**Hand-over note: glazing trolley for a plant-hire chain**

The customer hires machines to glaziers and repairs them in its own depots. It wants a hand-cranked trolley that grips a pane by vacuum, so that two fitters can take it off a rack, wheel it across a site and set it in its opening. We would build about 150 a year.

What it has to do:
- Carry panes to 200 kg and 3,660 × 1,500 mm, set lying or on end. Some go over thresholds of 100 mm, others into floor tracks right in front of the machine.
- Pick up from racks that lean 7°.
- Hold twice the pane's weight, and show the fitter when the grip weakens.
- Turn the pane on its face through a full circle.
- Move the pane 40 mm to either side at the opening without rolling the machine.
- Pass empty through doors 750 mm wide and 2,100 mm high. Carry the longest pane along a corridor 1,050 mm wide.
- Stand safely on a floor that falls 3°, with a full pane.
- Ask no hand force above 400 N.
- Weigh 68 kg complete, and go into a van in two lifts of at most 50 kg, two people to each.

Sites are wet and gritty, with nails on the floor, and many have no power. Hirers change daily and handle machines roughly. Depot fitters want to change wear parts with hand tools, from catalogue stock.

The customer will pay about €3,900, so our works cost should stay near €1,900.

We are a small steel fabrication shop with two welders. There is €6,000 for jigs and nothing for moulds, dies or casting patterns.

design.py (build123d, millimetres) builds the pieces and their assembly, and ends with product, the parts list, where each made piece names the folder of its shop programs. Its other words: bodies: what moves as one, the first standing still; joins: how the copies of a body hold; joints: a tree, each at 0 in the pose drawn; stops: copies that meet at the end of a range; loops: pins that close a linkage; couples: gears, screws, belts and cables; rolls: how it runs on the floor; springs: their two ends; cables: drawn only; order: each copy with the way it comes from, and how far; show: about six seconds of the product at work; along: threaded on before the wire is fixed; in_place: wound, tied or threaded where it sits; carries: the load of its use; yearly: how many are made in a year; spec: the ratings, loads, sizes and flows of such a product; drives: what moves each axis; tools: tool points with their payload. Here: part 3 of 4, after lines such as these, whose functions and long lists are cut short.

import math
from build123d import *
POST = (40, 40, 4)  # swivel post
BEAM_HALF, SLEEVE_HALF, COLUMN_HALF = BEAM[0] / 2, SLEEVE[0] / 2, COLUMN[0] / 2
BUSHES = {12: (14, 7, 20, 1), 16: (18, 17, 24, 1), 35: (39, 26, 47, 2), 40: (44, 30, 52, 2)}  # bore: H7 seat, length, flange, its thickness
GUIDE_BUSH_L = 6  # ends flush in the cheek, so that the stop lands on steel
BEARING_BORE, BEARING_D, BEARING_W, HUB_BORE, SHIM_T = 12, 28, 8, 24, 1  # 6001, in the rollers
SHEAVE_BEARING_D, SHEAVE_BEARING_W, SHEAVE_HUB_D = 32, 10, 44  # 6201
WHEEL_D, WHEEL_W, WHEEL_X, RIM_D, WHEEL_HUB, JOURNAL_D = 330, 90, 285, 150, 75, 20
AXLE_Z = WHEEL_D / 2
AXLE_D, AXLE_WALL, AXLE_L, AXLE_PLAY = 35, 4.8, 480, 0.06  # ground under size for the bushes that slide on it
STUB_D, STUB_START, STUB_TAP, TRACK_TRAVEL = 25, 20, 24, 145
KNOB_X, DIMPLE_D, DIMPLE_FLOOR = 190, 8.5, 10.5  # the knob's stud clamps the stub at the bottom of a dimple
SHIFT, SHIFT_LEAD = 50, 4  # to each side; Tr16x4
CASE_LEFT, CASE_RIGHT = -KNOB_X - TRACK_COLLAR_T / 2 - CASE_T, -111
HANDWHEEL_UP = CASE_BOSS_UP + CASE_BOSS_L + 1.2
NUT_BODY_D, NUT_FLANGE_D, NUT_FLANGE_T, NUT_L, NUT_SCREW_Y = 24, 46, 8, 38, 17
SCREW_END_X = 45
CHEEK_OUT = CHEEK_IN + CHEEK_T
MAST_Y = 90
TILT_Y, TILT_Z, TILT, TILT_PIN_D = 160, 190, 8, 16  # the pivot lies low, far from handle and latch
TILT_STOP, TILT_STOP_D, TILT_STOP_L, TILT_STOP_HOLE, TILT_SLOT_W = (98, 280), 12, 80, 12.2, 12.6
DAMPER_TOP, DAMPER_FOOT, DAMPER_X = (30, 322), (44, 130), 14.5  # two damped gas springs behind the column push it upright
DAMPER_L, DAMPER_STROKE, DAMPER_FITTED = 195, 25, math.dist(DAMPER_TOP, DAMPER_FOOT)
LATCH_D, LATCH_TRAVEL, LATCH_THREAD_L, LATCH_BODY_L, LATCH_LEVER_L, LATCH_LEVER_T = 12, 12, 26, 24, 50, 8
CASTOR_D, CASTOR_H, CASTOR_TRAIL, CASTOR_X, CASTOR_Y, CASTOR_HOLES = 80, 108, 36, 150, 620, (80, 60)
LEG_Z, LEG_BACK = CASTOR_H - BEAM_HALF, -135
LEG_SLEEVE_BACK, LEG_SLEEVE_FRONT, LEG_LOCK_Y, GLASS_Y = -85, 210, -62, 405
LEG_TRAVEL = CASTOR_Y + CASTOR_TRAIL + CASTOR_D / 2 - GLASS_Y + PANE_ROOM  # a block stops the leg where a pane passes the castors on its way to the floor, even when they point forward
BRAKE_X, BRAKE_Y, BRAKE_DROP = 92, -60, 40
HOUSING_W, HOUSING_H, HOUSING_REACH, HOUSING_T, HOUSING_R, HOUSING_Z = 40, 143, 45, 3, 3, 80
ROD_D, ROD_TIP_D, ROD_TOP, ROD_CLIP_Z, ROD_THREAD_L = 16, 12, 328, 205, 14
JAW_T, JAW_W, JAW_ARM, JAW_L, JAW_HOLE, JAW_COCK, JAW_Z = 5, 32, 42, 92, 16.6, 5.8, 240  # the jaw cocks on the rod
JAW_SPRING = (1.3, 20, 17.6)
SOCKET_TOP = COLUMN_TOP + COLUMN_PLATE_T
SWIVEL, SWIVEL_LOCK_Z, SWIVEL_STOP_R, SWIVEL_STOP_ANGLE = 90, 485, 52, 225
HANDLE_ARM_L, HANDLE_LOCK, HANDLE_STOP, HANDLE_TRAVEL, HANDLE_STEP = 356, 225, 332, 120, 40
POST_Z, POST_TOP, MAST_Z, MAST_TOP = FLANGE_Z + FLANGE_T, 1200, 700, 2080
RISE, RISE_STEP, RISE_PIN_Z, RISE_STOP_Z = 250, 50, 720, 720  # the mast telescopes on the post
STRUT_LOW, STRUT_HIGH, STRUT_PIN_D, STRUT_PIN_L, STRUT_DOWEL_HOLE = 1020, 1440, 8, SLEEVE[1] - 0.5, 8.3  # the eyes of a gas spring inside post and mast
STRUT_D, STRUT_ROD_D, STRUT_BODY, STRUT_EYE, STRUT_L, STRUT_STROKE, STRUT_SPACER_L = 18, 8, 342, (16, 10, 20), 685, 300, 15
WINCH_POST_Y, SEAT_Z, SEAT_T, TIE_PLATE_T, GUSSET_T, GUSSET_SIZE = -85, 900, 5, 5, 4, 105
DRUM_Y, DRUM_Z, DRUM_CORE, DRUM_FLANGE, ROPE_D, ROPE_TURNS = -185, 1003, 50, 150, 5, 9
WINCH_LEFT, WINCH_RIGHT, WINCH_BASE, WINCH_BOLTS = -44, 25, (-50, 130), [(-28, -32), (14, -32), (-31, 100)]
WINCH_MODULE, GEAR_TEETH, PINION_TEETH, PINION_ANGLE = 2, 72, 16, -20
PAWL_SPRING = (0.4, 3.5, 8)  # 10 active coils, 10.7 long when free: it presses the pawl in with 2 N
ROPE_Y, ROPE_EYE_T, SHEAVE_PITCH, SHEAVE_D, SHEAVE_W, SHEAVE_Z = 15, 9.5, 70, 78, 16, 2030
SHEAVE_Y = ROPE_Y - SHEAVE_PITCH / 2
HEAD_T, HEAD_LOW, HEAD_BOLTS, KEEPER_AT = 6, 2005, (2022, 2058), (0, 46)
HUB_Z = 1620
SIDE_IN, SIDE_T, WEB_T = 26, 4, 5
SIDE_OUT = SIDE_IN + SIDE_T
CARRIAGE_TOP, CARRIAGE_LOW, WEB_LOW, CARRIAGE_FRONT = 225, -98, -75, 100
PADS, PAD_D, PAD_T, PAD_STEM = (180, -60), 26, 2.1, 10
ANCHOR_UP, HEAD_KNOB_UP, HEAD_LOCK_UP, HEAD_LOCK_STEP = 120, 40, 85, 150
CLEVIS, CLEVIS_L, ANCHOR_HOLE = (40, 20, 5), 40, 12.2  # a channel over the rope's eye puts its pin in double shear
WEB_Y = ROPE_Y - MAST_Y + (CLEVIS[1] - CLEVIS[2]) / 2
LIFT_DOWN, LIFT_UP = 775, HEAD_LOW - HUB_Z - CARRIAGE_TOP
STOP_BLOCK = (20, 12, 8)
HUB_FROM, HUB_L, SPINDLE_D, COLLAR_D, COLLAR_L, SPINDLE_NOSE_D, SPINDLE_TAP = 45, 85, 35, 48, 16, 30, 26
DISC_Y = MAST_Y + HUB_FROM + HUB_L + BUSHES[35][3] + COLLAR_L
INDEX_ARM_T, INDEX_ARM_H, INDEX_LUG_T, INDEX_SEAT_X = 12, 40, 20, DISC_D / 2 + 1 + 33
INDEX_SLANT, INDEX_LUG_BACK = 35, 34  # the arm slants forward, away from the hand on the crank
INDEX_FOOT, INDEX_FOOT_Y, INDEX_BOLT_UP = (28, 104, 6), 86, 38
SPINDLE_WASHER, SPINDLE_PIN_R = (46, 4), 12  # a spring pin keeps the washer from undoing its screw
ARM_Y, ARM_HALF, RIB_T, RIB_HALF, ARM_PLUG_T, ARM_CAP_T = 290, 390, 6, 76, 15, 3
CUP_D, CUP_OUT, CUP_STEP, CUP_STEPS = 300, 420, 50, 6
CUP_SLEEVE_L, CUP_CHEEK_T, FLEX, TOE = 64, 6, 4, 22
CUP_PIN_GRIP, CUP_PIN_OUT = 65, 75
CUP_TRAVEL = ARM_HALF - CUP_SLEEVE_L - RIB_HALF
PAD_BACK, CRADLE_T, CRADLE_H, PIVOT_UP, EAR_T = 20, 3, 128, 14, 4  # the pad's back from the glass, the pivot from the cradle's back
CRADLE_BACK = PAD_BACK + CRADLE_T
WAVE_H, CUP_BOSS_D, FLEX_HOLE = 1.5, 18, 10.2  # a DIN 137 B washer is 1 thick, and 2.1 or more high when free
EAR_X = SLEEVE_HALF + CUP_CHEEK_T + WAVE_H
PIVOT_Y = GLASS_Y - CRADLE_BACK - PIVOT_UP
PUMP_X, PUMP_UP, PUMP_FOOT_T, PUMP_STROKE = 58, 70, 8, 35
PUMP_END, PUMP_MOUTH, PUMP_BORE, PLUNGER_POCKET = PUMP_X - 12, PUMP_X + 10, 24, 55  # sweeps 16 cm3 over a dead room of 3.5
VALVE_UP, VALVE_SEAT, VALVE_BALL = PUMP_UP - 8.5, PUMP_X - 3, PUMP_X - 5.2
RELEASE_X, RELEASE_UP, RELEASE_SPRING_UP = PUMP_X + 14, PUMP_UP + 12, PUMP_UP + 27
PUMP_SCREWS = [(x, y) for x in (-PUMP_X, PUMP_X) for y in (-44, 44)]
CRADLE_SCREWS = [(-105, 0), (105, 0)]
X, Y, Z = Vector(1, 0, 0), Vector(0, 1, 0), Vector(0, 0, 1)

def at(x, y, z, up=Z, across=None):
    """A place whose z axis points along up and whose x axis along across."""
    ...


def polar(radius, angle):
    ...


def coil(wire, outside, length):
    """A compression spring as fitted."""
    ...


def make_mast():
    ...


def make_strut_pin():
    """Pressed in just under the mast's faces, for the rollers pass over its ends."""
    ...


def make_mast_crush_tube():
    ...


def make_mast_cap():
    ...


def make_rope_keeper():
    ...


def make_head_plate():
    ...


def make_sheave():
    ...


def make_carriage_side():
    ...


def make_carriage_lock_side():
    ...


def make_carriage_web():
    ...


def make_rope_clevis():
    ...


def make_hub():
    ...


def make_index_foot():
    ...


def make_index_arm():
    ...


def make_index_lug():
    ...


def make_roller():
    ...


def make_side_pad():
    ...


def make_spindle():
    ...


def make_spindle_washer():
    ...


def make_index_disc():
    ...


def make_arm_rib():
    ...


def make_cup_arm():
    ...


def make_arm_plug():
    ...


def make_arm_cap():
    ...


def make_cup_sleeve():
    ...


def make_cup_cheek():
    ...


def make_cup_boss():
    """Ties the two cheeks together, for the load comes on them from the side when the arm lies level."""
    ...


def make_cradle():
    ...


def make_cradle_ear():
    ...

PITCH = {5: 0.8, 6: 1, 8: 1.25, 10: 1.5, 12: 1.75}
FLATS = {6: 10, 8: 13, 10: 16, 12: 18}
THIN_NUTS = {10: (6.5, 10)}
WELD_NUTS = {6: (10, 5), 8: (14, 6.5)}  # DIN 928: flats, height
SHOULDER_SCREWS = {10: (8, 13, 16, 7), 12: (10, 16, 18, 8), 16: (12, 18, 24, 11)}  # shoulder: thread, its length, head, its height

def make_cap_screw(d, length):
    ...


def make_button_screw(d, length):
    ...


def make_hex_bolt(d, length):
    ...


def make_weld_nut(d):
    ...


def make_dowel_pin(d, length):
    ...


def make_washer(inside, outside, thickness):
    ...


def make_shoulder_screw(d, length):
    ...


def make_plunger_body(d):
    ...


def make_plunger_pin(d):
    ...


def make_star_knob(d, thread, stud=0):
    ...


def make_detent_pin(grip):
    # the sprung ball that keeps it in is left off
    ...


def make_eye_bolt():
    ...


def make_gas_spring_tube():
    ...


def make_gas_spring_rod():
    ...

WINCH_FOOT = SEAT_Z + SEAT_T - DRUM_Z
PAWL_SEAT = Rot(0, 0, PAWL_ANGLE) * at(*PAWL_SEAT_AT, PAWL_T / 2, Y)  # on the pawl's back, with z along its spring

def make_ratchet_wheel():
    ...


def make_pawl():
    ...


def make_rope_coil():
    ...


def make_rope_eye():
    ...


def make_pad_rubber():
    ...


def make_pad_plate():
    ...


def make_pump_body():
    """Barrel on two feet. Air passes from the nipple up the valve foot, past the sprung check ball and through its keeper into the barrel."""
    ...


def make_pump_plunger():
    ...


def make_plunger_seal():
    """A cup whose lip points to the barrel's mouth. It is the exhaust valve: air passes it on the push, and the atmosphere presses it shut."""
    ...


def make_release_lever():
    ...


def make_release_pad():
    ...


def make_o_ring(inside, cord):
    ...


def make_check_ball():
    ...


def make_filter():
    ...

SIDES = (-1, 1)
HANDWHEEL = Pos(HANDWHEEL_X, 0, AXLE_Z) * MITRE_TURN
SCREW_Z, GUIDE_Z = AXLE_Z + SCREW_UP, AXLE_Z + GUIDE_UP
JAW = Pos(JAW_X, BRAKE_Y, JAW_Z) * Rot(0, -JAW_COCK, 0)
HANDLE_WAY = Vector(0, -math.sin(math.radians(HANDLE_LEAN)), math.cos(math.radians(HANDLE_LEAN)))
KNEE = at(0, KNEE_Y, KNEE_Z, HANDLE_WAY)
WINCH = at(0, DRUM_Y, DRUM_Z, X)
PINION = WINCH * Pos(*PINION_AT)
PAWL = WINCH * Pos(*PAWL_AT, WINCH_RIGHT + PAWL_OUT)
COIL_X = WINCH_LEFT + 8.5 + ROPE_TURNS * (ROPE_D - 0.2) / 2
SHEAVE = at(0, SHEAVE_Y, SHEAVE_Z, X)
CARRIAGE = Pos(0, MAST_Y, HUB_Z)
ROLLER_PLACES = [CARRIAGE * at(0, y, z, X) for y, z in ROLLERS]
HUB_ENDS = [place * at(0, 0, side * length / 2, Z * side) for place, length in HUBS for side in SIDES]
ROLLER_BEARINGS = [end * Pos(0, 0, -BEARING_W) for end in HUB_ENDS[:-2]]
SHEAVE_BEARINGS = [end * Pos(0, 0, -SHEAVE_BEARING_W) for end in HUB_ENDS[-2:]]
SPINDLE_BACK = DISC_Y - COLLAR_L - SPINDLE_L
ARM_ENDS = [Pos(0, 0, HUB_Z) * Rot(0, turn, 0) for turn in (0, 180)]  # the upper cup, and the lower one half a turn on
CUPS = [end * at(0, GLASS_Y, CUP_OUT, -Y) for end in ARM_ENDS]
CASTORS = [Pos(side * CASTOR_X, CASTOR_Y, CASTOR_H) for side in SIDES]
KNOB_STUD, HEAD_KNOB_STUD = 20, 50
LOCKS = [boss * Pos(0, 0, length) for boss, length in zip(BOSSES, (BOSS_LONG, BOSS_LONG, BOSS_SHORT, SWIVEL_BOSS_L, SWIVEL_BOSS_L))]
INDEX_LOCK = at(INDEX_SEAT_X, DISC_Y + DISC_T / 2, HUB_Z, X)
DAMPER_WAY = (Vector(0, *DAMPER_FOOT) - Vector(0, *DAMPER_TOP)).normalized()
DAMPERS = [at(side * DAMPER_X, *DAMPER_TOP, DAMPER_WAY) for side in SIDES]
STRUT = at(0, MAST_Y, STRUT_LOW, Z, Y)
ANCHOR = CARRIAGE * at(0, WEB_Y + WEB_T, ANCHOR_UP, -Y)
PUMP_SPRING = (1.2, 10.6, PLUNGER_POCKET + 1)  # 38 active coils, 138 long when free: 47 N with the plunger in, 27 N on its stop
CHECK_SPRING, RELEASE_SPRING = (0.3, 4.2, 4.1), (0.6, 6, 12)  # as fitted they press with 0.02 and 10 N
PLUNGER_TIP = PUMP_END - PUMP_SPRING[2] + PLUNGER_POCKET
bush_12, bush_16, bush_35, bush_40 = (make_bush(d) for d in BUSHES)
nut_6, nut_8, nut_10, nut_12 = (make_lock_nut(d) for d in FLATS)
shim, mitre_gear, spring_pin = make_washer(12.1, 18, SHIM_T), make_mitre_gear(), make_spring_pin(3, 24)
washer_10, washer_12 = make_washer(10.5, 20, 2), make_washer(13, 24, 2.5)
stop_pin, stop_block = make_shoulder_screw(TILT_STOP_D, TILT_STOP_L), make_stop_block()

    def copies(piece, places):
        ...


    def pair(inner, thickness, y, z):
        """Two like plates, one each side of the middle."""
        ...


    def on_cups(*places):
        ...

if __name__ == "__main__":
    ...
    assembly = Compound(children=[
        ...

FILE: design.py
        PINION * Pos(0, 0, WINCH_RIGHT + 16) * make_ratchet_wheel(),  # Ratchet wheel-1
        PAWL * make_pawl(),  # Pawl-1
        PAWL * PAWL_SEAT * coil(*PAWL_SPRING),  # Pawl spring-1
        WINCH * Pos(0, 0, COIL_X) * make_rope_coil(),  # Rope coil-1
        *copies(make_hex_bolt(8, 16), [at(x, DRUM_Y + y, SEAT_Z, -Z) for x, y in WINCH_BOLTS]),  # Bolt M8x16
        Pos(0, MAST_Y, MAST_Z) * make_mast(),  # Mast-1
        Pos(0, MAST_Y, MAST_TOP) * make_mast_cap(),  # Mast cap-1
        *copies(make_mast_crush_tube(), [at(-SLEEVE_HALF, MAST_Y, z, X) for z in HEAD_BOLTS]),  # Mast crush tube
        *copies(stop_block, pair(SLEEVE_HALF, STOP_BLOCK[2], MAST_Y + 3, HUB_Z + CARRIAGE_LOW - LIFT_DOWN - STOP_BLOCK[1] / 2)),  # Stop block
        Pos(0, LEG_SLEEVE_FRONT + LEG_TRAVEL + STOP_BLOCK[1] / 2, LEG_Z + BEAM_HALF) * stop_block,  # Stop block-3
        at(0, MAST_Y + SLEEVE_HALF, RISE_STOP_Z, Y) * make_weld_nut(6),  # Mast weld nut-1
        at(0, MAST_Y + SLEEVE_HALF + WELD_NUTS[6][1], RISE_STOP_Z, Y) * make_button_screw(6, 12),  # Button screw M6x12-2
        at(-SLEEVE_HALF, MAST_Y, RISE_PIN_Z, -X) * make_detent_pin(50),  # Rise pin-1
        STRUT * make_gas_spring_tube(),  # Gas spring tube-1
        STRUT * Pos(0, 0, STRUT_HIGH - STRUT_LOW) * make_gas_spring_rod(),  # Gas spring rod-1
        at(0, MAST_Y - POST[1] / 2, STRUT_LOW, Y) * make_dowel_pin(STRUT_PIN_D, POST[1]),  # Strut dowel-1
        at(0, MAST_Y, STRUT_HIGH, Y) * make_strut_pin(),  # Strut pin-1
        *copies(make_washer(8.4, 14, STRUT_SPACER_L), [at(0, MAST_Y + side * STRUT_EYE[1] / 2, STRUT_HIGH, Y * side) for side in SIDES]),  # Strut spacer
        *copies(make_head_plate(), pair(SLEEVE_HALF, HEAD_T, SHEAVE_Y, SHEAVE_Z)),  # Head plate
        *copies(make_hex_bolt(10, 75), [at(SLEEVE_HALF + HEAD_T, MAST_Y, z, X) for z in HEAD_BOLTS]),  # Bolt M10x75
        *copies(nut_10, [at(-SLEEVE_HALF - HEAD_T, MAST_Y, z, -X) for z in HEAD_BOLTS]),  # Nut M10
        SHEAVE * Pos(*KEEPER_AT, SLEEVE_HALF + HEAD_T) * make_hex_bolt(6, 70),  # Rope keeper bolt-1
        SHEAVE * Pos(*KEEPER_AT, -SLEEVE_HALF) * make_rope_keeper(),  # Rope keeper-1
        SHEAVE * at(*KEEPER_AT, -SLEEVE_HALF - HEAD_T, -Z) * nut_6,  # Nut M6-5
        SHEAVE * make_sheave(),  # Sheave-1
        *copies(make_roller(), ROLLER_PLACES),  # Roller
        *copies(make_washer(BEARING_BORE, 17.1, BEARING_W), ROLLER_BEARINGS),  # Inner ring
        *copies(make_washer(17.3, BEARING_D, BEARING_W), ROLLER_BEARINGS),  # Outer ring
        *copies(make_washer(BEARING_BORE, 18.4, SHEAVE_BEARING_W), SHEAVE_BEARINGS),  # Sheave inner ring
        *copies(make_washer(18.6, SHEAVE_BEARING_D, SHEAVE_BEARING_W), SHEAVE_BEARINGS),  # Sheave outer ring
        *copies(shim, HUB_ENDS + [SHEAVE * Pos(0, 0, SLEEVE_HALF + HEAD_T)]),  # Shim
        *copies(make_shoulder_screw(12, 60), [place * Pos(0, 0, -SIDE_OUT) for place in ROLLER_PLACES] + [SHEAVE * Pos(0, 0, -SLEEVE_HALF - HEAD_T)]),  # Roller pin
        *copies(nut_10, [place * at(0, 0, -SIDE_OUT, -Z) for place in ROLLER_PLACES] + [SHEAVE * at(0, 0, -SLEEVE_HALF - HEAD_T, -Z)]),  # Nut M10
        CARRIAGE * at(-SIDE_OUT, 0, 0, X) * make_carriage_lock_side(),  # Carriage lock side-1
        CARRIAGE * at(SIDE_IN, 0, 0, X) * make_carriage_side(),  # Carriage side-1
        CARRIAGE * at(0, WEB_Y + WEB_T, 0, -Y) * make_carriage_web(),  # Carriage web-1
        CARRIAGE * at(0, HUB_FROM, 0, Y) * make_hub(),  # Hub-1
        *copies(bush_35, [CARRIAGE * at(0, HUB_FROM, 0, -Y), CARRIAGE * at(0, HUB_FROM + HUB_L, 0, Y)]),  # Bush 35
        *copies(make_side_pad(), [CARRIAGE * at(side * SIDE_IN, 0, up, X * side) for side in SIDES for up in PADS]),  # Side pad
        CARRIAGE * at(SIDE_OUT, INDEX_FOOT_Y, 0, X) * make_index_foot(),  # Index foot-1
        CARRIAGE * Pos(SIDE_OUT + INDEX_FOOT[2], INDEX_FOOT_Y) * Rot(0, 0, INDEX_SLANT) * at(0, 0, 0, X) * make_index_arm(),  # Index arm-1
        INDEX_LOCK * Pos(0, 0, -INDEX_LUG_T) * make_index_lug(),  # Index lug-1
        *copies(make_plunger_body(20), [INDEX_LOCK, LOCKS[3]]),  # Index plunger body
        *copies(make_plunger_pin(20), [INDEX_LOCK, LOCKS[3]]),  # Index plunger pin
        CARRIAGE * at(0, -SLEEVE_HALF - HEAD_KNOB_STUD, HEAD_KNOB_UP, -Y) * make_star_knob(40, 8, HEAD_KNOB_STUD),  # Head knob-1
        CARRIAGE * Pos(0, WEB_Y - CLEVIS[1], ANCHOR_UP) * make_rope_clevis(),  # Rope clevis-1
        ANCHOR * make_shoulder_screw(12, WEB_T + CLEVIS[1]),  # Rope pin-1
        *copies(nut_10, [ANCHOR * at(0, 0, 0, -Z), at(-CHEEK_OUT - 0.25, *TILT_STOP, -X)]),  # Nut M10
        CARRIAGE * at(0, WEB_Y + WEB_T, HEAD_KNOB_UP, Y) * make_weld_nut(8),  # Weld nut M8-1
        at(0, ROPE_Y, HUB_Z + ANCHOR_UP, -Y) * make_rope_eye(),  # Rope eye-1
        *copies(washer_12, [at(0, ROPE_Y + side * ROPE_EYE_T / 2, HUB_Z + ANCHOR_UP, Y * side) for side in SIDES]),  # Rope washer
        at(0, DISC_Y, HUB_Z, Y) * make_spindle(),  # Spindle-1
        at(0, SPINDLE_BACK, HUB_Z, -Y) * make_spindle_washer(),  # Spindle washer-1
        at(SPINDLE_PIN_R, SPINDLE_BACK - SPINDLE_WASHER[1] + 12, HUB_Z, Y) * spring_pin,  # Spring pin-4
        at(0, SPINDLE_BACK - SPINDLE_WASHER[1], HUB_Z, -Y) * make_button_screw(10, 20),  # Button screw M10x20-1
        at(0, DISC_Y, HUB_Z, Y) * make_index_disc(),  # Index disc-1
        *copies(make_arm_rib(), pair(BEAM_HALF, RIB_T, ARM_Y, HUB_Z)),  # Arm rib
        Pos(0, ARM_Y, HUB_Z) * make_cup_arm(),  # Cup arm-1
        *copies(make_arm_plug(), [end * Pos(0, ARM_Y, ARM_HALF - ARM_PLUG_T) for end in ARM_ENDS]),  # Arm plug
        *copies(make_arm_cap(), [end * Pos(0, ARM_Y, ARM_HALF) for end in ARM_ENDS]),  # Arm cap
        *copies(make_eye_bolt(), [end * Pos(0, ARM_Y, ARM_HALF + ARM_CAP_T) for end in ARM_ENDS]),  # Eye bolt
        *copies(make_cup_sleeve(), [end * Pos(0, ARM_Y, ARM_HALF - CUP_SLEEVE_L / 2) for end in ARM_ENDS]),  # Cup sleeve
        *copies(make_cup_cheek(), [end * place for end in ARM_ENDS for place in pair(SLEEVE_HALF, CUP_CHEEK_T, PIVOT_Y, CUP_OUT)]),  # Cup cheek
        *copies(make_cup_boss(), [end * at(-SLEEVE_HALF, PIVOT_Y, CUP_OUT, X) for end in ARM_ENDS]),  # Cup boss
        *copies(make_detent_pin(CUP_PIN_GRIP), [end * at(-SLEEVE_HALF - CUP_CHEEK_T, ARM_Y, ARM_HALF - CUP_SLEEVE_L / 2, -X) for end in ARM_ENDS]),  # Cup pin
        *copies(make_cradle(), on_cups(Pos(0, 0, PAD_BACK))),  # Cradle
        *copies(make_cradle_ear(), on_cups(*pair(EAR_X, EAR_T, 0, CRADLE_BACK))),  # Cradle ear
        *copies(make_washer(10.5, 21, WAVE_H), on_cups(*pair(SLEEVE_HALF + CUP_CHEEK_T, WAVE_H, 0, CRADLE_BACK + PIVOT_UP))),  # Wave washer
        *copies(make_shoulder_screw(10, 70), on_cups(at(-EAR_X - EAR_T, 0, CRADLE_BACK + PIVOT_UP, X))),  # Flex pin
        *copies(nut_8, on_cups(at(-EAR_X - EAR_T, 0, CRADLE_BACK + PIVOT_UP, -X))),  # Nut M8
        *copies(make_hex_bolt(8, 20), [CARRIAGE * at(SIDE_OUT + INDEX_FOOT[2], INDEX_FOOT_Y, side * INDEX_BOLT_UP, X) for side in SIDES]),  # Bolt M8x20
        *copies(nut_8, [CARRIAGE * at(SIDE_IN, INDEX_FOOT_Y, side * INDEX_BOLT_UP, -X) for side in SIDES]),  # Nut M8
        *copies(make_pad_rubber(), CUPS),  # Pad rubber
        *copies(make_pad_plate(), CUPS),  # Pad plate
        *copies(make_filter(), on_cups(Pos(PUMP_X, 0, 3))),  # Pad filter
        *copies(make_pump_body(), CUPS),  # Pump body
        *copies(make_pump_plunger(), on_cups(at(PLUNGER_TIP, 0, PUMP_UP, -X))),  # Pump plunger

        *copies(make_plunger_seal(), on_cups(at(PLUNGER_TIP - 4, 0, PUMP_UP, -X))),  # Plunger seal
        *copies(coil(*PUMP_SPRING), on_cups(at(PUMP_END, 0, PUMP_UP, -X))),  # Pump spring
        *copies(make_check_ball(), on_cups(Pos(VALVE_BALL, 0, VALVE_UP))),  # Check ball
        *copies(coil(*CHECK_SPRING), on_cups(at(PUMP_END + 1, 0, VALVE_UP, X))),  # Check spring
        *copies(make_release_lever(), on_cups(at(RELEASE_X, 0, RELEASE_UP, -Y))),  # Release lever
        *copies(make_release_pad(), on_cups(at(RELEASE_X - 2.5, 0, PUMP_UP, -X))),  # Release pad
        *copies(coil(*RELEASE_SPRING), on_cups(at(PUMP_X + 1, 0, RELEASE_SPRING_UP, X))),  # Release spring
        *copies(make_o_ring(7.5, 1.5), on_cups(Pos(PUMP_X, 0, CRADLE_BACK - 8))),  # Nipple seal
        *copies(make_cap_screw(6, 20), on_cups(*[Pos(x, y, CRADLE_BACK + PUMP_FOOT_T) for x, y in PUMP_SCREWS])),  # Screw M6x20
        *copies(make_cap_screw(6, 12), on_cups(*[Pos(x, y, CRADLE_BACK) for x, y in CRADLE_SCREWS])),  # Screw M6x12
    ])


S355, C45, FREE_CUTTING, ACETAL = "structural steel S355", "steel C45", "free-cutting steel 11SMnPb30", "acetal (POM)"
ALLOY, WEAR = "alloy steel 42CrMo4", "wear steel 450 HB"  # both as sold, quenched and tempered; only the brake's jaw is welded, with preheat
YELLOW, BLUE, ZINC, BLACK = "#eba021 paint", "#1f3274 paint", "zinc steel", "black plastic"


def made(material, finish, *names):
    return {name: {"folder": name.lower().replace(" ", "_"), "material": material, "finish": finish} for name in names}


def bought(name, material, finish, grams, *threads):
    return {"bought": name, "material": material, "finish": finish, "grams": grams, **({"threads": list(threads)} if threads else {})}


def thread(male, d, start, end, pitch=None):
    start, end = [[0, 0, z] if isinstance(z, (int, float)) else list(z) for z in (start, end)]
    return {"male": male, "d": d, "pitch": pitch or PITCH[d], "from": start, "to": end}


def shoulder_screw(d, length, grams):
    size, tail, *_ = SHOULDER_SCREWS[d]
    return bought(f"shoulder screw {d} x {length}, M{size}, ISO 7379, 12.9, zinc flake", "alloy steel 12.9", ZINC, grams, thread(True, size, -3, -tail))


def weld_nut(d, finish):
    return bought(f"square weld nut DIN 928 M{d}, coated with its frame", "mild steel S235", finish, round(d**3 / 80), thread(False, d, 0, WELD_NUTS[d][1]))


def n(piece, *numbers):
    return [f"{piece}-{number}" for number in numbers]


def welds(*pairs):
    """MIG welds: fillets, but for the bevel groove between spigot and flange."""
    return [[a, b, "weld"] for a, others in pairs for b in others]


def presses(*pairs):
    return [[a, b, "press"] for a, b in pairs]


def put(names, way=None, travel=100):
    return {"put": [names] if isinstance(names, str) else names, **({"from": list(way), "travel": travel} if way else {})}


def put_by(names, *moves):
    return {**put(names), "path": [list(move) for move in moves]}


def group(name, *steps):
    return {"group": name, "steps": list(steps)}


def joint(name, kind, on, point, axis, span=None, moves=None, **more):
    point = point.position if isinstance(point, Location) else point
    return {"name": name, "type": kind, "on": on, "moves": moves or name, "at": list(point), "axis": list(axis), **({"range": list(span)} if span else {}), **more}


def stops(name, *ends):
    return [{"joint": name, "at": value, "between": [a, b]} for value, a, b in ends]


def way_of(place, axis=Z):
    return (place * Pos(axis)).position - place.position


def point(place, *local):
    return list((place * Pos(*local)).position)


WHEEL = "puncture-proof wheel 4.00-6, 330 x 90, bore 20, 250 kg"
CASTOR = "heavy-duty swivel castor, top plate 100 x 85, 80 x 30 polyurethane on aluminium, 180 kg"
WINCH_UNIT = "hand winch 350 kg with covered gearbox and load brake"
LEAD_SET = "lead screw Tr16x4 with machined end and bronze flange nut"
ROPE = "wire rope 5 mm 7x19 galvanised, 3.2 m, with swaged thimble eye"
PAD = "vacuum pad 300 with filter, 100 kg"
PUMP = "red-line plunger vacuum pump with check valve and release lever"
LATCH_UNIT = "cam-action index plunger M20x1.5 with lever, pin 12, travel 12, with rest position"
DAMPER_UNIT = "damped gas spring with eyes 10/28, stroke 25, length 195, 1000 N, and at 10 mm/s 3 kN of damping inward and 0.5 kN outward"
GAS_SPRING = "gas spring with eyes 8/18, stroke 300, length 685, 250 N, with a grease chamber for any position"
PLUNGER_16 = "index plunger M16x1.5, pin 10, travel 8, with rest position"
PLUNGER_20 = "index plunger M20x1.5, pin 12, travel 12, with rest position"
WINCH_PARTS = ["Winch frame-1", "Winch cover-1", "Winch drum-1", "Winch crank-1", "Crank grip-1", *n("Brake disc", 1, 2), "Ratchet wheel-1", "Pawl-1", "Pawl spring-1"]
LIFT_PER_DEGREE = math.pi * (DRUM_CORE + ROPE_D) / 360
CRANK_PER_MM = GEAR_TEETH / PINION_TEETH / LIFT_PER_DEGREE
CARRY_DROP = 500  # a pane travels low
HANDWHEEL_RANGE = SHIFT / SHIFT_LEAD * 360
HEAD_FREE = {"head lock": 8, "head clamp": 360}
TRACK_TURNS = 720  # degrees that bring a knob's stud out of its dimple
TRACKS_FREE = {"left track clamp": TRACK_TURNS, "right track clamp": TRACK_TURNS}
TRACKS_OUT = {"left track": TRACK_TRAVEL, "right track": TRACK_TRAVEL}
ROPE_LEAVES = polar(SHEAVE_PITCH / 2 + 0.5, 171)
LEFT_RIGHT = (("left", 1, -X), ("right", 2, X))
UPPER_LOWER = (("upper", 1, Z), ("lower", 2, -Z))


def lowered(drop):
    return {"crank": drop * CRANK_PER_MM, "sheave": -math.degrees(2 * drop / SHEAVE_PITCH)}


def wheel_steps(k, out):
    return [put(f"Stub-{k}", out, 260), put(f"Track stop screw-{k}", Y, 60), put(f"Track knob-{k}", -Y, 60), put([f"Tyre-{k}", f"Rim-{k}", f"Wheel bearings-{k}"], out, 130), put(f"Wheel washer-{k}", out, 40), put(f"Bolt M8x16-{k}", out, 50)]


def hub_group(name, hub, k, bearings):
    """A roller or the sheave, with a bearing and a shim at each end."""
    return group(name, put(hub), *[step for rings, end, way in zip(bearings, (2 * k - 1, 2 * k), (-X, X)) for step in (put(rings, way, 30), put(f"Shim-{end}", way, 30))])


def pump_parts(k):
    return [f"{piece}-{k}" for piece in ("Pump body", "Pump plunger", "Plunger seal", "Pump spring", "Check ball", "Check spring", "Release lever", "Release pad", "Release spring", "Nipple seal")]


def cup_steps(name, k, out):
    right, first, second = X * out.Z, 2 * k - 1, 2 * k
    return [
        group(f"{name} bracket", put(f"Cup sleeve-{k}"), put(f"Cup cheek-{first}", -right), put(f"Cup boss-{k}", right), put(f"Cup cheek-{second}", right)),
        group(f"{name} cradle", put(f"Cradle-{k}"), put(n("Cradle ear", first, second), -Y)),
        group(f"{name} cup", put(f"@{name} bracket"), put(f"@{name} cradle", Y), put(n("Wave washer", first, second), out),
              put(f"Flex pin-{k}", right, 140), put(f"Nut M8-{9 + k}", -right, 60),
              put([f"Pad rubber-{k}", f"Pad plate-{k}", f"Pad filter-{k}"], Y), put(n("Screw M6x12", second, second + 1), -Y), put(pump_parts(k), -Y, 160), put(n("Screw M6x20", *range(4 * k - 3, 4 * k + 1)), -Y)),
        put(f"@{name} cup", out, 260), put(f"Cup pin-{k}", -right), put(f"Arm cap-{k}", out), put(f"Eye bolt-{k}", out),
    ]


def cup_joints(name, k, out):
    cup, right, pin = CUPS[k - 1], X * out.Z, (0, ARM_Y, HUB_Z + out.Z * (ARM_HALF - CUP_SLEEVE_L / 2))
    return [
        joint(f"{name} cup slide", "slide", "arm", pin, out, (-CUP_TRAVEL, 0), f"{name} bracket", after={f"{name} cup pin": CUP_PIN_OUT}, holds_by=[f"Cup pin-{k}", "Cup arm-1"]),
        joint(f"{name} cup pin", "slide", f"{name} bracket", pin, -right, (0, CUP_PIN_OUT), comes_out=True),
        # The washers hold the empty cup; with a pane on, the glass keeps both cups in its plane
        joint(f"{name} cup flex", "hinge", f"{name} bracket", point(cup, 0, 0, CRADLE_BACK + PIVOT_UP), right, (-FLEX, FLEX), f"{name} cup", holds_by=[f"Wave washer-{2 * k}", f"Cup cheek-{2 * k}"]),
        joint(f"{name} pump", "slide", f"{name} cup", point(cup, 0, 0, PUMP_UP), -right, (0, PUMP_STROKE), holds_by="load"),
        joint(f"{name} release", "hinge", f"{name} cup", point(cup, RELEASE_X, 0, RELEASE_UP), -out, (0, 12)),
    ]


product = {
    "name": "Hand-cranked vacuum glazing trolley, 200 kg",
    "yearly": 150,
    "pieces": {
        **made(ALLOY, YELLOW, "Axle tube"),  # zinc-plated first, and left bright where the chassis slides
        **made(S355, YELLOW, "Track collar", "Case collar", "Swivel boss", "Handle crush tube", "Cup boss", "Outer case wall", "Inner case wall", "Case lid", "Case boss", "Rear case cover", "Front case cover", "Left cheek", "Right cheek", "Back plate", "Front plate",
               "Axle boss", "Leg sleeve", "Plunger boss", "Short plunger boss", "Column", "Column plate", "Socket", "Socket foot", "Tilt lug", "Damper lug", "Tilt boss", "Handle lug", "Handle web",
               "Handle foot", "Handle arm", "Spigot", "Swivel flange", "Swivel post", "Tie plate", "Winch post", "Winch seat", "Seat gusset", "Carriage lock side", "Carriage side", "Carriage web", "Rope clevis", "Hub",
               "Cup sleeve", "Cup cheek", "Cradle", "Cradle ear"),
        # Journals, bush seats and threads are masked from the paint and greased; a piece takes only one finish
        **made(S355, BLUE, "Spindle", "Index disc", "Arm rib", "Cup arm", "Arm plug", "Arm cap", "Index foot", "Index arm", "Index lug"),
        **made(S355, ZINC, "Leg", "Crossbar", "Castor beam", "Castor rib", "Heel", "Heel shoe", "Foot bar", "Jaw knuckle", "Handle slide", "Handlebar", "Mast", "Stop block", "Head plate", "Spindle washer",
               "Case spacer", "Mast crush tube", "Mast cap", "Rope keeper", "Damper spacer"),
        **made(WEAR, ZINC, "Brake jaw"),
        **made("mild steel S235", "dark grey paint", "Brake housing"),
        **made(ALLOY, ZINC, "Stub", "Guide bar", "Brake rod"),
        **made(C45, ZINC, "Handwheel shaft"),
        **made(FREE_CUTTING, ZINC, "Roller", "Strut pin"),
        **made(ACETAL, "white plastic", "Sheave", "Side pad"),
        **made("spring steel", ZINC, "Brake spring", "Jaw spring"),
        **{f"Bolt M{size}": {"bought": f"ISO4017 M{size}"} for size in ("6x75", "8x16", "8x20", "10x65", "10x75")},
        **{f"Screw M{size}": {"bought": f"ISO4762 M{size}", "finish": ZINC} for size in ("5x12", "6x12", "6x20")},
        **{f"Button screw M{size}": {"bought": f"ISO7380 M{size}", "finish": ZINC} for size in ("6x12", "6x16", "10x20")},
        **{f"Nut M{d}": {"bought": f"ISO7040 M{d}"} for d in FLATS},
        **{f"Thin nut M{d}": bought(f"thin lock nut DIN 985 M{d}", "steel", ZINC, round(d**3 / 95, 1), thread(False, d, 0, high)) for d, (_, high) in THIN_NUTS.items()},
        **{f"Bush {d}": bought(f"flanged plain bush {d} x {seat} x {length}, flange {flange}, plastic", "filled pa6 with solid lubricant", "dark grey plastic", round(d * length / 85, 1)) for d, (seat, length, flange, _) in BUSHES.items() if d != 16},
        "Bush 16": bought("flanged composite bush 16 x 18 x 17, flange 24", "mild steel strip with sintered bronze and PTFE lining", "tin-plated steel", 8.3),
        "Guide bush": bought(f"flanged plain bush 12 x 14 x {GUIDE_BUSH_L}, flange 20, plastic", "filled pa6 with solid lubricant", "dark grey plastic", 0.6),
        **{f"Weld nut M{d}": weld_nut(d, YELLOW) for d in WELD_NUTS},
        "Mast weld nut": weld_nut(6, ZINC),
        "Track stop screw": {"bought": "ISO4762 M6x16", "finish": ZINC},
        "Strut dowel": {"bought": "ISO2338 8x40"},  # the mast's walls keep it in
        "Damper dowel": {"bought": "ISO2338 12x60"},  # m6, driven into both lugs
        "Swivel stop screw": {"bought": "ISO4762 M10x20", "finish": ZINC},  # grade 12.9, zinc flake
        "Rope keeper bolt": {"bought": "ISO4017 M6x70"},
        "Tilt washer": {"bought": "ISO7089 M16"},
        # Tapped in with a drift between bare faces, and drawn as a plain ring of its pressed height
        "Wave washer": bought("wave washer 10.5 x 21 x 1 to DIN 137 form B, pressed to 1.5", "spring steel", "bright steel", 2),
        "Brake clip": {"bought": "DIN6799 12"},
        "Inner ring": {"bought": "BEARING 6001"},
        "Outer ring": {"bought": "BEARING 6001"},
        "Sheave inner ring": {"bought": "BEARING 6201"},
        "Sheave outer ring": {"bought": "BEARING 6201"},
        "Wheel washer": bought("large washer ISO 7093 M8 x 24", "steel", ZINC, 6),
        "Guide washer": bought("heavy washer DIN 6340 6.4 x 17 x 3, hardened", "steel C45", ZINC, 5),
        # Shims are picked in steps of 0.1 on assembly to take up the weldments' tolerances; all are drawn 1 thick
        **dict.fromkeys(("Shim", "Screw shim", "Gear shim"), bought("shim ring DIN 988 12 x 18 x 1", "steel", "steel", 1)),
        "Heel shim": bought("shim ring DIN 988 10 x 16 x 1", "steel", "steel", 1),
        "Heel washer": {"bought": "ISO7089 M10"},
        "Spring pin": bought("slotted spring pin ISO 8752 3 x 24, heavy duty", "spring steel", "blackened steel", 0.8),
        "Jaw pin": shoulder_screw(12, 40, 58),
        "Tilt pin": shoulder_screw(16, 80, 175),
        **dict.fromkeys(("Tilt stop pin", "Damper pin"), shoulder_screw(TILT_STOP_D, TILT_STOP_L, 94)),
        **dict.fromkeys(("Washer M12", "Rope washer"), {"bought": "ISO7089 M12"}),
        "Strut spacer": bought("spacer sleeve 8.4 x 14 x 15, nylon", "pa6", "white plastic", 1.7),
        "Roller pin": shoulder_screw(12, 60, 76),
        "Rope pin": shoulder_screw(12, 25, 45),
        "Heel pin": shoulder_screw(10, 50, 45),
        "Flex pin": shoulder_screw(10, 70, 57),
        "Rise pin": bought("detent pin 10 x 50 with ring, stainless, 47 kN double shear", "stainless steel 304", "stainless steel", 45),
        "Cup pin": bought(f"detent pin 10 x {CUP_PIN_GRIP} with ring, stainless, 47 kN double shear", "stainless steel 304", "stainless steel", 54),
        "Eye bolt": bought("eye bolt DIN580 M12, 340 kg, steel C15E, zinc-plated", "forged steel C15E", ZINC, 163, thread(True, 12, -20.5, 0)),
        "Plunger body": bought(PLUNGER_16, "zinc steel", ZINC, 38, thread(True, 16, -1, -26, 1.5)),
        "Plunger pin": bought(PLUNGER_16, "steel pin with a pa6 knob", "black", 38),
        "Head plunger pin": bought(PLUNGER_16, "stainless steel 304", "stainless steel", 90),
        "Index plunger body": bought(PLUNGER_20, "zinc steel", ZINC, 66, thread(True, 20, -1, -33, 1.5)),
        "Index plunger pin": bought(PLUNGER_20, "steel pin with a pa6 knob", "black", 66),
        "Latch body": bought(LATCH_UNIT, "zinc steel", ZINC, 85, thread(True, 20, -1, -LATCH_THREAD_L, 1.5)),
        "Latch pin": bought(LATCH_UNIT, "steel pin with a pa6 cap on its lever", "black", 95),
        "Damper tube": bought(DAMPER_UNIT, "mild steel S235", "black paint", 310),
        "Damper rod": bought(DAMPER_UNIT, "steel C35", "chrome", 110),
        "Gas spring tube": bought(GAS_SPRING, "mild steel S235", "black paint", 210),
        "Gas spring rod": bought(GAS_SPRING, "steel C35", "chrome", 155),
        "Track knob": bought("star knob 40, M8x20 stud, DIN 6336", "steel stud with a pa6 knob", BLACK, 29, thread(True, 8, 0, -KNOB_STUD)),
        "Head knob": bought("star knob 40, M8x50 stud, DIN 6336", "steel stud with a pa6 knob", BLACK, 42, thread(True, 8, 0, -HEAD_KNOB_STUD)),
        "Handle knob": bought("star knob 50, M10 threaded bush, DIN 6336", "steel bush with a pa6 knob", BLACK, 45, thread(False, 10, 0, 20)),
        "Handle plug": bought("square tube insert 35 x 35 x 2", "polyethylene", BLACK, 6),
        "Grip": bought("rubber handle grip 25 x 145", "rubber", "black rubber", 55),
        "Brake foot": bought("rubber stop foot 28 x 40 with M8 steel bush", "rubber", "black rubber", 35, thread(False, 8, -3, -18)),
        "Handwheel": bought("solid handwheel 100 with revolving handle, bore 12, cross-drilled", "pa6, glass-filled", BLACK, 190),
        "Mitre gear": bought("mitre gear module 1.5, 24 teeth, bore 12, cross-drilled", "steel C45", "steel", 75),
        "Lead screw": bought(LEAD_SET, "steel C45", "steel", 310, thread(True, 16, 1, SCREW_END_X - CASE_RIGHT - 1, SHIFT_LEAD), thread(True, 10, CASE_LEFT - CASE_RIGHT - 3 - SHIM_T, CASE_LEFT - CASE_RIGHT - 15.2 - SHIM_T)),
        "Lead nut": bought(LEAD_SET, "bronze", "bronze", 165, thread(False, 16, -NUT_FLANGE_T, NUT_L - NUT_FLANGE_T, SHIFT_LEAD), *[thread(False, 5, (side * NUT_SCREW_Y, 0, 0), (side * NUT_SCREW_Y, 0, -NUT_FLANGE_T)) for side in SIDES]),
        "Tyre": bought(WHEEL, "rubber, foam-filled", "black rubber", 2100),
        "Rim": bought(WHEEL, "mild steel S235", "light grey paint", 950),
        "Wheel bearings": bought(WHEEL, "bearing steel", "steel", 240),
        "Castor plate": bought(CASTOR, "zinc steel", ZINC, 290),
        "Castor fork": bought(CASTOR, "zinc steel", ZINC, 360),
        "Castor wheel": bought(CASTOR, "aluminium with a polyurethane tread", "#4a3b36 plastic", 190),
        "Winch frame": bought(WINCH_UNIT, "mild steel S235", YELLOW, 1250, *[thread(False, 8, (y, WINCH_FOOT, x), (y, WINCH_FOOT + 10, x)) for x, y in WINCH_BOLTS]),
        "Winch cover": bought(WINCH_UNIT, "mild steel S235", YELLOW, 350),
        "Winch drum": bought(WINCH_UNIT, "mild steel S235", YELLOW, 1700),
        "Winch crank": bought(WINCH_UNIT, "steel C45", ZINC, 720),
        "Crank grip": bought(WINCH_UNIT, "polypropylene", BLACK, 45),
        "Brake disc": bought(WINCH_UNIT, "friction lining", "brown plastic", 4),
        "Ratchet wheel": bought(WINCH_UNIT, "steel C45", "blackened steel", 40),
        "Pawl": bought(WINCH_UNIT, "steel C45", "blackened steel", 5),
        "Pawl spring": bought(WINCH_UNIT, "stainless steel 304", "stainless steel", 0.1),
        "Rope coil": bought("wire rope 5 mm 7x19 galvanised, turns on the drum", "steel wire rope", ZINC, 150),
        "Rope eye": bought(ROPE, "galvanised steel", ZINC, 45),
        "Pad rubber": bought(PAD, "rubber", "black rubber", 650),
        "Pad plate": bought(PAD, "aluminium A356", "black paint", 1000, *[thread(False, 6, (x, y, PAD_BACK), (x, y, 10)) for x, y in PUMP_SCREWS + CRADLE_SCREWS]),
        "Pad filter": bought(PAD, "stainless steel mesh", "stainless steel", 1),
        "Pump body": bought(PUMP, "aluminium A356", "#2c4c9c paint", 480),
        "Pump plunger": bought(PUMP, "brass", "brass", 180),
        "Plunger seal": bought(PUMP, "rubber NBR", "black rubber", 1),
        "Pump spring": bought(PUMP, "stainless steel 304", "stainless steel", 5),
        "Check ball": bought(PUMP, "stainless steel 304", "stainless steel", 0.5),
        "Check spring": bought(PUMP, "stainless steel 304", "stainless steel", 0.1),
        "Release lever": bought(PUMP, "zinc", ZINC, 15),
        "Release pad": bought(PUMP, "rubber NBR", "black rubber", 0.1),
        "Release spring": bought(PUMP, "stainless steel 304", "stainless steel", 0.3),
        "Nipple seal": bought(PUMP, "rubber NBR", "black rubber", 0.1),
    },
    "bodies": {
        "axle": ["Axle tube-1"],
        **{f"{side} stub": [f"Stub-{k}", f"Wheel washer-{k}", f"Bolt M8x16-{k}"] for side, k, _ in LEFT_RIGHT},
        **{f"{side} track clamp": [f"Track knob-{k}"] for side, k, _ in LEFT_RIGHT},
        **{f"{side} wheel": [f"Tyre-{k}", f"Rim-{k}", f"Wheel bearings-{k}"] for side, k, _ in LEFT_RIGHT},  # two ball bearings and their spacer are one piece
        "handwheel": ["Handwheel-1", "Handwheel shaft-1", "Mitre gear-1", "Gear shim-1", *n("Spring pin", 1, 2)],
        "lead screw": ["Lead screw-1", "Mitre gear-2", "Spring pin-3", "Screw shim-1", "Nut M10-1"],
        "chassis": ["Left cheek-1", "Right cheek-1", "Back plate-1", "Front plate-1", "Axle boss-1", *n("Bush 35", 1, 2), "Guide bush-1", "Leg sleeve-1", "Plunger boss-1", "Plunger body-1", "Lead nut-1", *n("Screw M5x12", 1, 2),
                    "Nut M10-3", "Swivel boss-2", "Latch body-1", "Brake housing-1", *n("Button screw M6x16", 1, 2), *n("Nut M6", 3, 4), "Brake spring-1", "Jaw spring-1", "Jaw pin-1", "Thin nut M10-1",
                    "Tilt pin-1", "Tilt washer-1", "Nut M12-1", "Damper pin-1", "Washer M12-2"],
        "tilt latch": ["Latch pin-1"],
        **{f"{side} damper": [f"Damper tube-{k}"] for side, k, _ in LEFT_RIGHT},
        **{f"{side} damper rod": [f"Damper rod-{k}"] for side, k, _ in LEFT_RIGHT},
        "leg": ["Leg-1", "Crossbar-1", "Castor beam-1", "Castor rib-1", "Stop block-3", *n("Castor plate", 1, 2), *n("Bolt M8x20", *range(1, 9)), *n("Nut M8", *range(1, 10)), "Heel-1", "Heel shoe-1", "Foot bar-1", "Heel pin-1", "Heel washer-1", "Heel shim-1"],
        "leg lock": ["Plunger pin-1"],
        **{f"{side} castor": [f"Castor fork-{k}"] for side, k, _ in LEFT_RIGHT},
        **{f"{side} castor wheel": [f"Castor wheel-{k}"] for side, k, _ in LEFT_RIGHT},
        "foot brake": ["Brake rod-1", "Brake foot-1", "Brake clip-1"],
        "brake release": ["Brake jaw-1", "Jaw knuckle-1"],
        "column": ["Column-1", "Column plate-1", "Socket-1", "Socket foot-1", *n("Bush 40", 1, 2), *n("Tilt lug", 1, 2), "Tilt boss-1", *n("Bush 16", 1, 2), "Nut M10-4", "Swivel boss-1",
                   "Tilt stop pin-1", "Washer M12-1", "Nut M10-13", *n("Damper lug", 1, 2), "Damper dowel-1", "Damper spacer-1",
                   "Plunger body-2", "Index plunger body-2", *n("Handle crush tube", 1, 2), *n("Handle lug", 1, 2), "Handle web-1", "Handle foot-1", "Handle arm-1", *n("Bolt M10x65", 1, 2), "Handle knob-1", "Weld nut M6-1", "Button screw M6x12-1", "Plunger boss-2"],
        "handle": ["Handle slide-1", "Handle plug-1", "Handlebar-1", *n("Grip", 1, 2)],
        "handle lock": ["Plunger pin-2"],
        "swivel lock": ["Index plunger pin-2"],
        "post": ["Spigot-1", "Swivel flange-1", "Swivel stop screw-1", "Swivel post-1", *n("Tie plate", 1, 2), "Winch post-1", "Winch seat-1", "Seat gusset-1", "Winch frame-1", "Winch cover-1", "Ratchet wheel-1", "Pawl-1", "Pawl spring-1",
                 *n("Bolt M8x16", 3, 4, 5), "Gas spring tube-1", "Strut dowel-1"],
        "crank": ["Winch crank-1", "Crank grip-1", *n("Brake disc", 1, 2)],  # its grip revolves, as the handwheel's does
        "drum": ["Winch drum-1", "Rope coil-1"],
        "mast": ["Mast-1", "Mast cap-1", *n("Mast crush tube", 1, 2), "Mast weld nut-1", *n("Stop block", 1, 2), "Button screw M6x12-2", *n("Head plate", 1, 2), *n("Bolt M10x75", 1, 2), *n("Nut M10", 5, 6, 11), "Rope keeper bolt-1", "Rope keeper-1", "Nut M6-5",
                 *n("Sheave inner ring", 1, 2), *n("Shim", 9, 10, 11), "Roller pin-5", "Gas spring rod-1", "Strut pin-1", *n("Strut spacer", 1, 2)],
        "rise pin": ["Rise pin-1"],
        "sheave": ["Sheave-1", *n("Sheave outer ring", 1, 2)],
        "carriage": ["Carriage lock side-1", "Carriage side-1", "Carriage web-1", "Hub-1", *n("Bush 35", 3, 4), *n("Side pad", 1, 2, 3, 4), "Index arm-1", "Index lug-1", "Index plunger body-1", "Short plunger boss-1", "Plunger body-3",
                     "Rope pin-1", "Rope eye-1", "Rope clevis-1", *n("Rope washer", 1, 2), "Index foot-1", *n("Bolt M8x20", 9, 10), *n("Nut M8", 12, 13), "Weld nut M8-1", *n("Nut M10", 7, 8, 9, 10, 12), *n("Inner ring", *range(1, 9)), *n("Shim", *range(1, 9)), *n("Roller pin", 1, 2, 3, 4)],
        **{f"roller {k}": [f"Roller-{k}", *n("Outer ring", 2 * k - 1, 2 * k)] for k in (1, 2, 3, 4)},
        "head lock": ["Head plunger pin-1"],
        "head clamp": ["Head knob-1"],
        "index lock": ["Index plunger pin-1"],
        "arm": ["Spindle-1", "Spindle washer-1", "Spring pin-4", "Button screw M10x20-1", "Index disc-1", *n("Arm rib", 1, 2), "Cup arm-1", *n("Arm plug", 1, 2), *n("Arm cap", 1, 2), *n("Eye bolt", 1, 2)],
        **{f"{name} bracket": [f"Cup sleeve-{k}", f"Cup boss-{k}", *n("Cup cheek", 2 * k - 1, 2 * k)] for name, k, _ in UPPER_LOWER},
        **{f"{name} cup pin": [f"Cup pin-{k}"] for name, k, _ in UPPER_LOWER},
        **{f"{name} cup": [*[f"{piece}-{k}" for piece in ("Cradle", "Flex pin", "Pad rubber", "Pad plate", "Pad filter", "Pump body", "Pump spring", "Check ball", "Check spring", "Release spring", "Nipple seal")], f"Nut M8-{9 + k}",
                           *[copy for piece in ("Cradle ear", "Wave washer") for copy in n(piece, 2 * k - 1, 2 * k)],
                           *n("Screw M6x12", 2 * k, 2 * k + 1), *n("Screw M6x20", *range(4 * k - 3, 4 * k + 1))] for name, k, _ in UPPER_LOWER},
        **{f"{name} pump": [f"Pump plunger-{k}", f"Plunger seal-{k}"] for name, k, _ in UPPER_LOWER},
        **{f"{name} release": [f"Release lever-{k}", f"Release pad-{k}"] for name, k, _ in UPPER_LOWER},
    },
    "joins": [
        *welds(("Case collar-1", ["Outer case wall-1"]), ("Case lid-1", ["Inner case wall-1", "Outer case wall-1", "Case boss-1"]),
               ("Leg sleeve-1", ["Back plate-1", "Front plate-1", "Plunger boss-1"]), ("Left cheek-1", ["Back plate-1", "Front plate-1", "Axle boss-1", "Swivel boss-2"]), ("Right cheek-1", ["Back plate-1", "Front plate-1", "Axle boss-1"]),
               ("Crossbar-1", ["Leg-1", "Castor beam-1"]), ("Leg-1", ["Castor beam-1", "Stop block-3"]), ("Castor beam-1", ["Castor rib-1"]), ("Heel-1", ["Foot bar-1", "Heel shoe-1"]), ("Brake jaw-1", ["Jaw knuckle-1"]),
               ("Socket-1", ["Column plate-1", "Socket foot-1"]), ("Column-1", ["Column plate-1", *n("Tilt lug", 1, 2), *n("Damper lug", 1, 2), *n("Handle lug", 1, 2), "Swivel boss-1"]), ("Tilt boss-1", n("Tilt lug", 1, 2)),
               ("Handle web-1", n("Handle lug", 1, 2)), ("Handle arm-1", ["Handle foot-1", "Plunger boss-2", "Weld nut M6-1"]), ("Handle slide-1", ["Handlebar-1"]), ("Handle foot-1", n("Handle crush tube", 1, 2)),
               ("Swivel flange-1", ["Spigot-1", "Swivel post-1"]), ("Swivel post-1", n("Tie plate", 1, 2)), ("Winch post-1", [*n("Tie plate", 1, 2), "Winch seat-1", "Seat gusset-1"]), ("Winch seat-1", ["Seat gusset-1"]),
               ("Mast-1", [*n("Stop block", 1, 2), *n("Mast crush tube", 1, 2), "Mast cap-1", "Mast weld nut-1"]),
               ("Hub-1", ["Carriage lock side-1", "Carriage side-1"]), ("Carriage web-1", ["Carriage lock side-1", "Carriage side-1", "Weld nut M8-1", "Rope clevis-1"]),
               ("Carriage lock side-1", ["Short plunger boss-1"]), ("Index arm-1", ["Index foot-1", "Index lug-1"]),
               ("Index disc-1", ["Spindle-1", *n("Arm rib", 1, 2)]), ("Cup arm-1", [*n("Arm rib", 1, 2), *n("Arm plug", 1, 2)]),
               *[(f"{piece}-{k}", n(plate, 2 * k - 1, 2 * k)) for piece, plate in (("Cup sleeve", "Cup cheek"), ("Cup boss", "Cup cheek"), ("Cradle", "Cradle ear")) for k in (1, 2)]),
        # Bushes and spring pins are sold over size and drawn as pressed in; screws without a lock nut are set with thread-locker
        *presses(*zip(n("Bush 12", 1, 2, 3, 4), ("Outer case wall-1", "Inner case wall-1", "Case boss-1", "Case boss-1")), ("Guide bush-1", "Left cheek-1"),
                 *zip(n("Bush 35", 1, 2, 3, 4), ("Axle boss-1", "Axle boss-1", "Hub-1", "Hub-1")), *[(f"Bush 16-{k}", "Tilt boss-1") for k in (1, 2)], *[(f"Bush 40-{k}", "Socket-1") for k in (1, 2)],
                 *zip(n("Spring pin", 1, 1, 2, 2, 3, 3, 4, 4), ("Mitre gear-1", "Handwheel shaft-1", "Handwheel-1", "Handwheel shaft-1", "Mitre gear-2", "Lead screw-1", "Spindle washer-1", "Spindle-1")),
                 *[(f"Outer ring-{k}", f"Roller-{(k + 1) // 2}") for k in range(1, 9)], *[(ring, "Sheave-1") for ring in n("Sheave outer ring", 1, 2)],
                 ("Strut pin-1", "Mast-1"), *[("Damper dowel-1", lug) for lug in n("Damper lug", 1, 2)], ("Grip-1", "Handlebar-1"), ("Grip-2", "Handlebar-1"), ("Handle plug-1", "Handle slide-1")),
        ["Rope coil-1", "Winch drum-1", "linked"],
    ],
    "joints": [
        *[item for side, k, out in LEFT_RIGHT for item in (
            joint(f"{side} track", "slide", "axle", (0, 0, AXLE_Z), out, (0, TRACK_TRAVEL), f"{side} stub", after={f"{side} track clamp": TRACK_TURNS}, holds_by=[f"Track knob-{k}", f"Stub-{k}"]),
            joint(f"{side} track clamp", "screw", "axle", (out.X * KNOB_X, -AXLE_D / 2, AXLE_Z), -Y, (0, 360 * KNOB_STUD / PITCH[8]), pitch=PITCH[8], comes_out=True),
            joint(f"{side} wheel", "hinge", f"{side} stub", (out.X * WHEEL_X, 0, AXLE_Z), X))],
        joint("handwheel", "hinge", "axle", HANDWHEEL * Pos(0, 0, HANDWHEEL_UP), Z, (-HANDWHEEL_RANGE, HANDWHEEL_RANGE)),
        joint("lead screw", "hinge", "axle", (CASE_RIGHT, 0, SCREW_Z), X),
        # Worked with the brake off, and with the castors turned across by a sideways push
        joint("side shift", "slide", "axle", (0, 0, AXLE_Z), X, (-SHIFT, SHIFT), "chassis"),
        joint("leg", "slide", "chassis", (0, 0, LEG_Z), Y, (-LEG_TRAVEL, 0), after={"leg lock": 8}, holds_by=["Plunger pin-1", "Leg-1"]),
        joint("leg lock", "slide", "chassis", LOCKS[0], -X, (0, 8)),
        *[item for side, k, _ in LEFT_RIGHT for item in (
            joint(f"{side} castor", "hinge", "leg", CASTORS[k - 1], Z),
            joint(f"{side} castor wheel", "hinge", f"{side} castor", point(CASTORS[k - 1], 0, -CASTOR_TRAIL, CASTOR_D / 2 - CASTOR_H), X))],
        # The range ends on the floor; the rod is trodden on until the foot is squeezed with about 500 N
        joint("foot brake", "slide", "chassis", (BRAKE_X, BRAKE_Y, HOUSING_Z), -Z, (0, BRAKE_DROP), after={"brake release": JAW_COCK}, holds_by=["Brake jaw-1", "Brake rod-1"]),
        joint("brake release", "hinge", "chassis", JAW, Y, (0, 2 * JAW_COCK - 1.5)),
        joint("tilt", "hinge", "chassis", (0, TILT_Y, TILT_Z), -X, (0, TILT), "column", after={"tilt latch": LATCH_TRAVEL}, holds_by=["Latch pin-1", "Column-1"]),
        joint("tilt latch", "slide", "chassis", LOCKS[4], -X, (0, LATCH_TRAVEL)),
        # The gas springs take 250 to 300 N m off the tilt, and a full pane that is let go sinks on them at under 5 degrees a second
        *[item for side, k, _ in LEFT_RIGHT for item in (
            joint(f"{side} damper", "hinge", "chassis", DAMPERS[k - 1], X),
            joint(f"{side} damper rod", "slide", f"{side} damper", DAMPERS[k - 1], DAMPER_WAY, (DAMPER_L - DAMPER_STROKE - DAMPER_FITTED, DAMPER_L - DAMPER_FITTED)))],
        joint("handle", "slide", "column", KNEE * Pos(0, 0, HANDLE_LOCK), HANDLE_WAY, (0, HANDLE_TRAVEL), after={"handle lock": 8}, holds_by=["Plunger pin-2", "Handle slide-1"]),
        joint("handle lock", "slide", "column", LOCKS[1], way_of(LOCKS[1]), (0, 8)),
        joint("swivel", "hinge", "column", (0, MAST_Y, SOCKET_TOP), Z, (0, SWIVEL), "post", after={"swivel lock": 12, **TRACKS_FREE, **TRACKS_OUT}, holds_by=["Index plunger pin-2", "Spigot-1"]),
        joint("swivel lock", "slide", "column", LOCKS[3], X, (0, 12)),
        # The mast is raised empty, and the gas spring carries its weight. The carriage rests on its stops and 250 more rope is paid out, which no couple says
        joint("rise", "slide", "post", (0, MAST_Y, MAST_Z), Z, (0, RISE), "mast", after={"rise pin": 60}, holds_by=["Rise pin-1", "Swivel post-1"]),
        joint("rise pin", "slide", "mast", (0, MAST_Y, RISE_PIN_Z), -X, (0, 60), comes_out=True),
        joint("crank", "hinge", "post", PINION, X, (-LIFT_UP * CRANK_PER_MM, LIFT_DOWN * CRANK_PER_MM), after=HEAD_FREE, holds_by=["Brake disc-1", "Ratchet wheel-1"]),
        joint("drum", "hinge", "post", WINCH, X),
        joint("sheave", "hinge", "mast", SHEAVE, X),
        joint("lift", "slide", "mast", CARRIAGE, Z, (-LIFT_DOWN, LIFT_UP), "carriage", after=HEAD_FREE),
        *[joint(f"roller {k}", "hinge", "carriage", place, X) for k, place in enumerate(ROLLER_PLACES, 1)],
        joint("head lock", "slide", "carriage", LOCKS[2], -X, (0, 8)),  # holds the empty head; a pane's weight stays on the rope
        joint("head clamp", "screw", "carriage", point(CARRIAGE, 0, WEB_Y, HEAD_KNOB_UP), -Y, (0, 360 * HEAD_KNOB_STUD / PITCH[8]), pitch=PITCH[8], comes_out=True),
        joint("rotation", "hinge", "carriage", (0, DISC_Y, HUB_Z), Y, None, "arm", after={"index lock": 12}, holds_by=["Index plunger pin-1", "Index disc-1"]),
        joint("index lock", "slide", "carriage", INDEX_LOCK, X, (0, 12)),
        *[item for cup in UPPER_LOWER for item in cup_joints(*cup)],
    ],
    "loops": [{"between": [f"{side} damper rod", "column"], "at": [out.X * DAMPER_X, *DAMPER_FOOT], "axis": [1, 0, 0]} for side, _, out in LEFT_RIGHT],
    "stops": [
        *[item for side, k, _ in LEFT_RIGHT for item in stops(f"{side} track", *[(end, f"Track stop screw-{k}", f"Stub-{k}") for end in (0, TRACK_TRAVEL)])],
        *stops("side shift", (-SHIFT, "Guide bush-1", "Guide bar-1"), (SHIFT, "Left cheek-1", "Guide washer-1")),
        *stops("leg", (0, "Heel-1", "Leg sleeve-1"), (-LEG_TRAVEL, "Stop block-3", "Leg sleeve-1")),
        *stops("foot brake", (0, "Brake foot-1", "Brake housing-1")),
        *stops("tilt", *[(end, "Tilt stop pin-1", "Left cheek-1") for end in (0, TILT)]),
        *stops("handle", *[(end, "Button screw M6x12-1", "Handle slide-1") for end in (0, HANDLE_TRAVEL)]),
        *stops("swivel", *[(end, "Swivel stop screw-1", "Column plate-1") for end in (0, SWIVEL)]),
        *stops("rise", (0, "Mast-1", "Tie plate-1"), (RISE, "Button screw M6x12-2", "Swivel post-1")),
        *stops("lift", (-LIFT_DOWN, "Carriage side-1", "Stop block-2"), (LIFT_UP, "Carriage side-1", "Head plate-2")),
        *[item for name, k, _ in UPPER_LOWER for item in (
            *stops(f"{name} cup slide", (0, f"Cup sleeve-{k}", f"Arm cap-{k}"), (-CUP_TRAVEL, f"Cup sleeve-{k}", "Arm rib-1")),
            *stops(f"{name} cup flex", *[(end, f"Cradle-{k}", f"Cup cheek-{2 * k}") for end in (-FLEX, FLEX)]),
            *stops(f"{name} pump", (PUMP_STROKE, f"Pump plunger-{k}", f"Pump body-{k}")))],
    ],
    "couples": [
        {"follows": "lead screw", "drive": "handwheel", "ratio": 1, "between": ["Mitre gear-2", "Mitre gear-1"]},
        {"follows": "side shift", "drive": "lead screw", "ratio": -SHIFT_LEAD / 360, "between": ["Lead nut-1", "Lead screw-1"]},
        {"follows": "drum", "drive": "crank", "ratio": -PINION_TEETH / GEAR_TEETH, "between": ["Winch drum-1", "Winch crank-1"]},
        {"follows": "lift", "drive": "drum", "ratio": LIFT_PER_DEGREE, "drum": "Winch drum-1", "cable": True},
        *[{"follows": f"roller {k}", "drive": "lift", "between": [f"Roller-{k}", "Mast-1"], "friction": True} for k in (1, 4)],
    ],
    "springs": [
        {"copy": "Brake spring-1", "from": ["chassis", [BRAKE_X, BRAKE_Y, HOUSING_Z + HOUSING_T]], "to": ["foot brake", [BRAKE_X, BRAKE_Y, ROD_CLIP_Z]]},
        {"copy": "Jaw spring-1", "from": ["chassis", [BRAKE_X, BRAKE_Y, HOUSING_Z + HOUSING_H]], "to": ["brake release", [BRAKE_X, BRAKE_Y, HOUSING_Z + HOUSING_H + JAW_SPRING[2]]]},
        *[{"copy": f"Pump spring-{k}", "from": [f"{name} cup", point(CUPS[k - 1], PUMP_END, 0, PUMP_UP)], "to": [f"{name} pump", point(CUPS[k - 1], PUMP_END - PUMP_SPRING[2], 0, PUMP_UP)]} for name, k, _ in UPPER_LOWER],
        *[{"copy": f"Release spring-{k}", "from": [f"{name} cup", point(CUPS[k - 1], PUMP_X + 1, 0, RELEASE_SPRING_UP)],
           "to": [f"{name} release", point(CUPS[k - 1], PUMP_X + 1 + RELEASE_SPRING[2], 0, RELEASE_SPRING_UP)]} for name, k, _ in UPPER_LOWER],
    ],
    # The trolley has no supply, motor, sensor or board: its cups are pumped by hand. The one cable is the hoist rope.
    "cables": [{"d": ROPE_D, "finish": ZINC, "through": [
        ["drum", point(WINCH, *polar((DRUM_CORE + ROPE_D) / 2, 171), COIL_X + (ROPE_TURNS + 1) * (ROPE_D - 0.2) / 2), [0, 0.15, 1]],
        ["mast", point(SHEAVE, *ROPE_LEAVES, 0), [0, 0.15, 1]],
        ["mast", point(SHEAVE, 0, SHEAVE_PITCH / 2 + 0.5, 0), [0, 1, 0]],
        ["mast", point(SHEAVE, SHEAVE_PITCH / 2 + 0.5, 0, 0), [0, 0, -1]],
        ["carriage", [0, ROPE_Y, HUB_Z + ANCHOR_UP + 53], [0, 0, -1]]]}],
    "rolls": {"along": [0, 1, 0], "wheels": [[f"{side} {body}", f"{piece}-{k}"] for body, piece in (("wheel", "Tyre"), ("castor wheel", "Castor wheel")) for side, k, _ in LEFT_RIGHT]},
    "order": [
        group("gear case", put("Outer case wall-1"), put("Case collar-1", X), put("Case lid-1", Z), put("Inner case wall-1", X), put("Case boss-1", Z),
              put("Bush 12-1", -X), put("Bush 12-2", X), put_by("Bush 12-3", -Z * 12, -Y * 70), put("Bush 12-4", Z)),
        put("Axle tube-1"), put("@gear case", -X, 150),
        put("Handwheel shaft-1", Z), put_by("Gear shim-1", -Z * 25, -Y * 70), put_by("Mitre gear-1", -Z * 25, -Y * 70), put("Spring pin-1", -way_of(HANDWHEEL, Y), 70), put("Handwheel-1", Z), put("Spring pin-2", -way_of(HANDWHEEL, Y), 80),
        put_by("Mitre gear-2", -Z * 8, -Y * 70), put(["Lead screw-1", "Lead nut-1"], X, 300), put("Spring pin-3", -Y, 70), put("Screw shim-1", -X, 60), put("Nut M10-1", -X, 60),
        put("Guide bar-1", X), put_by("Nut M10-2", -X * 14, -Y * 70),
        put(n("Case spacer", 1, 2), -Y), put("Rear case cover-1", -Y), put("Front case cover-1", Y), put(n("Bolt M6x75", 1, 2), -Y), put(n("Nut M6", 1, 2), Y),
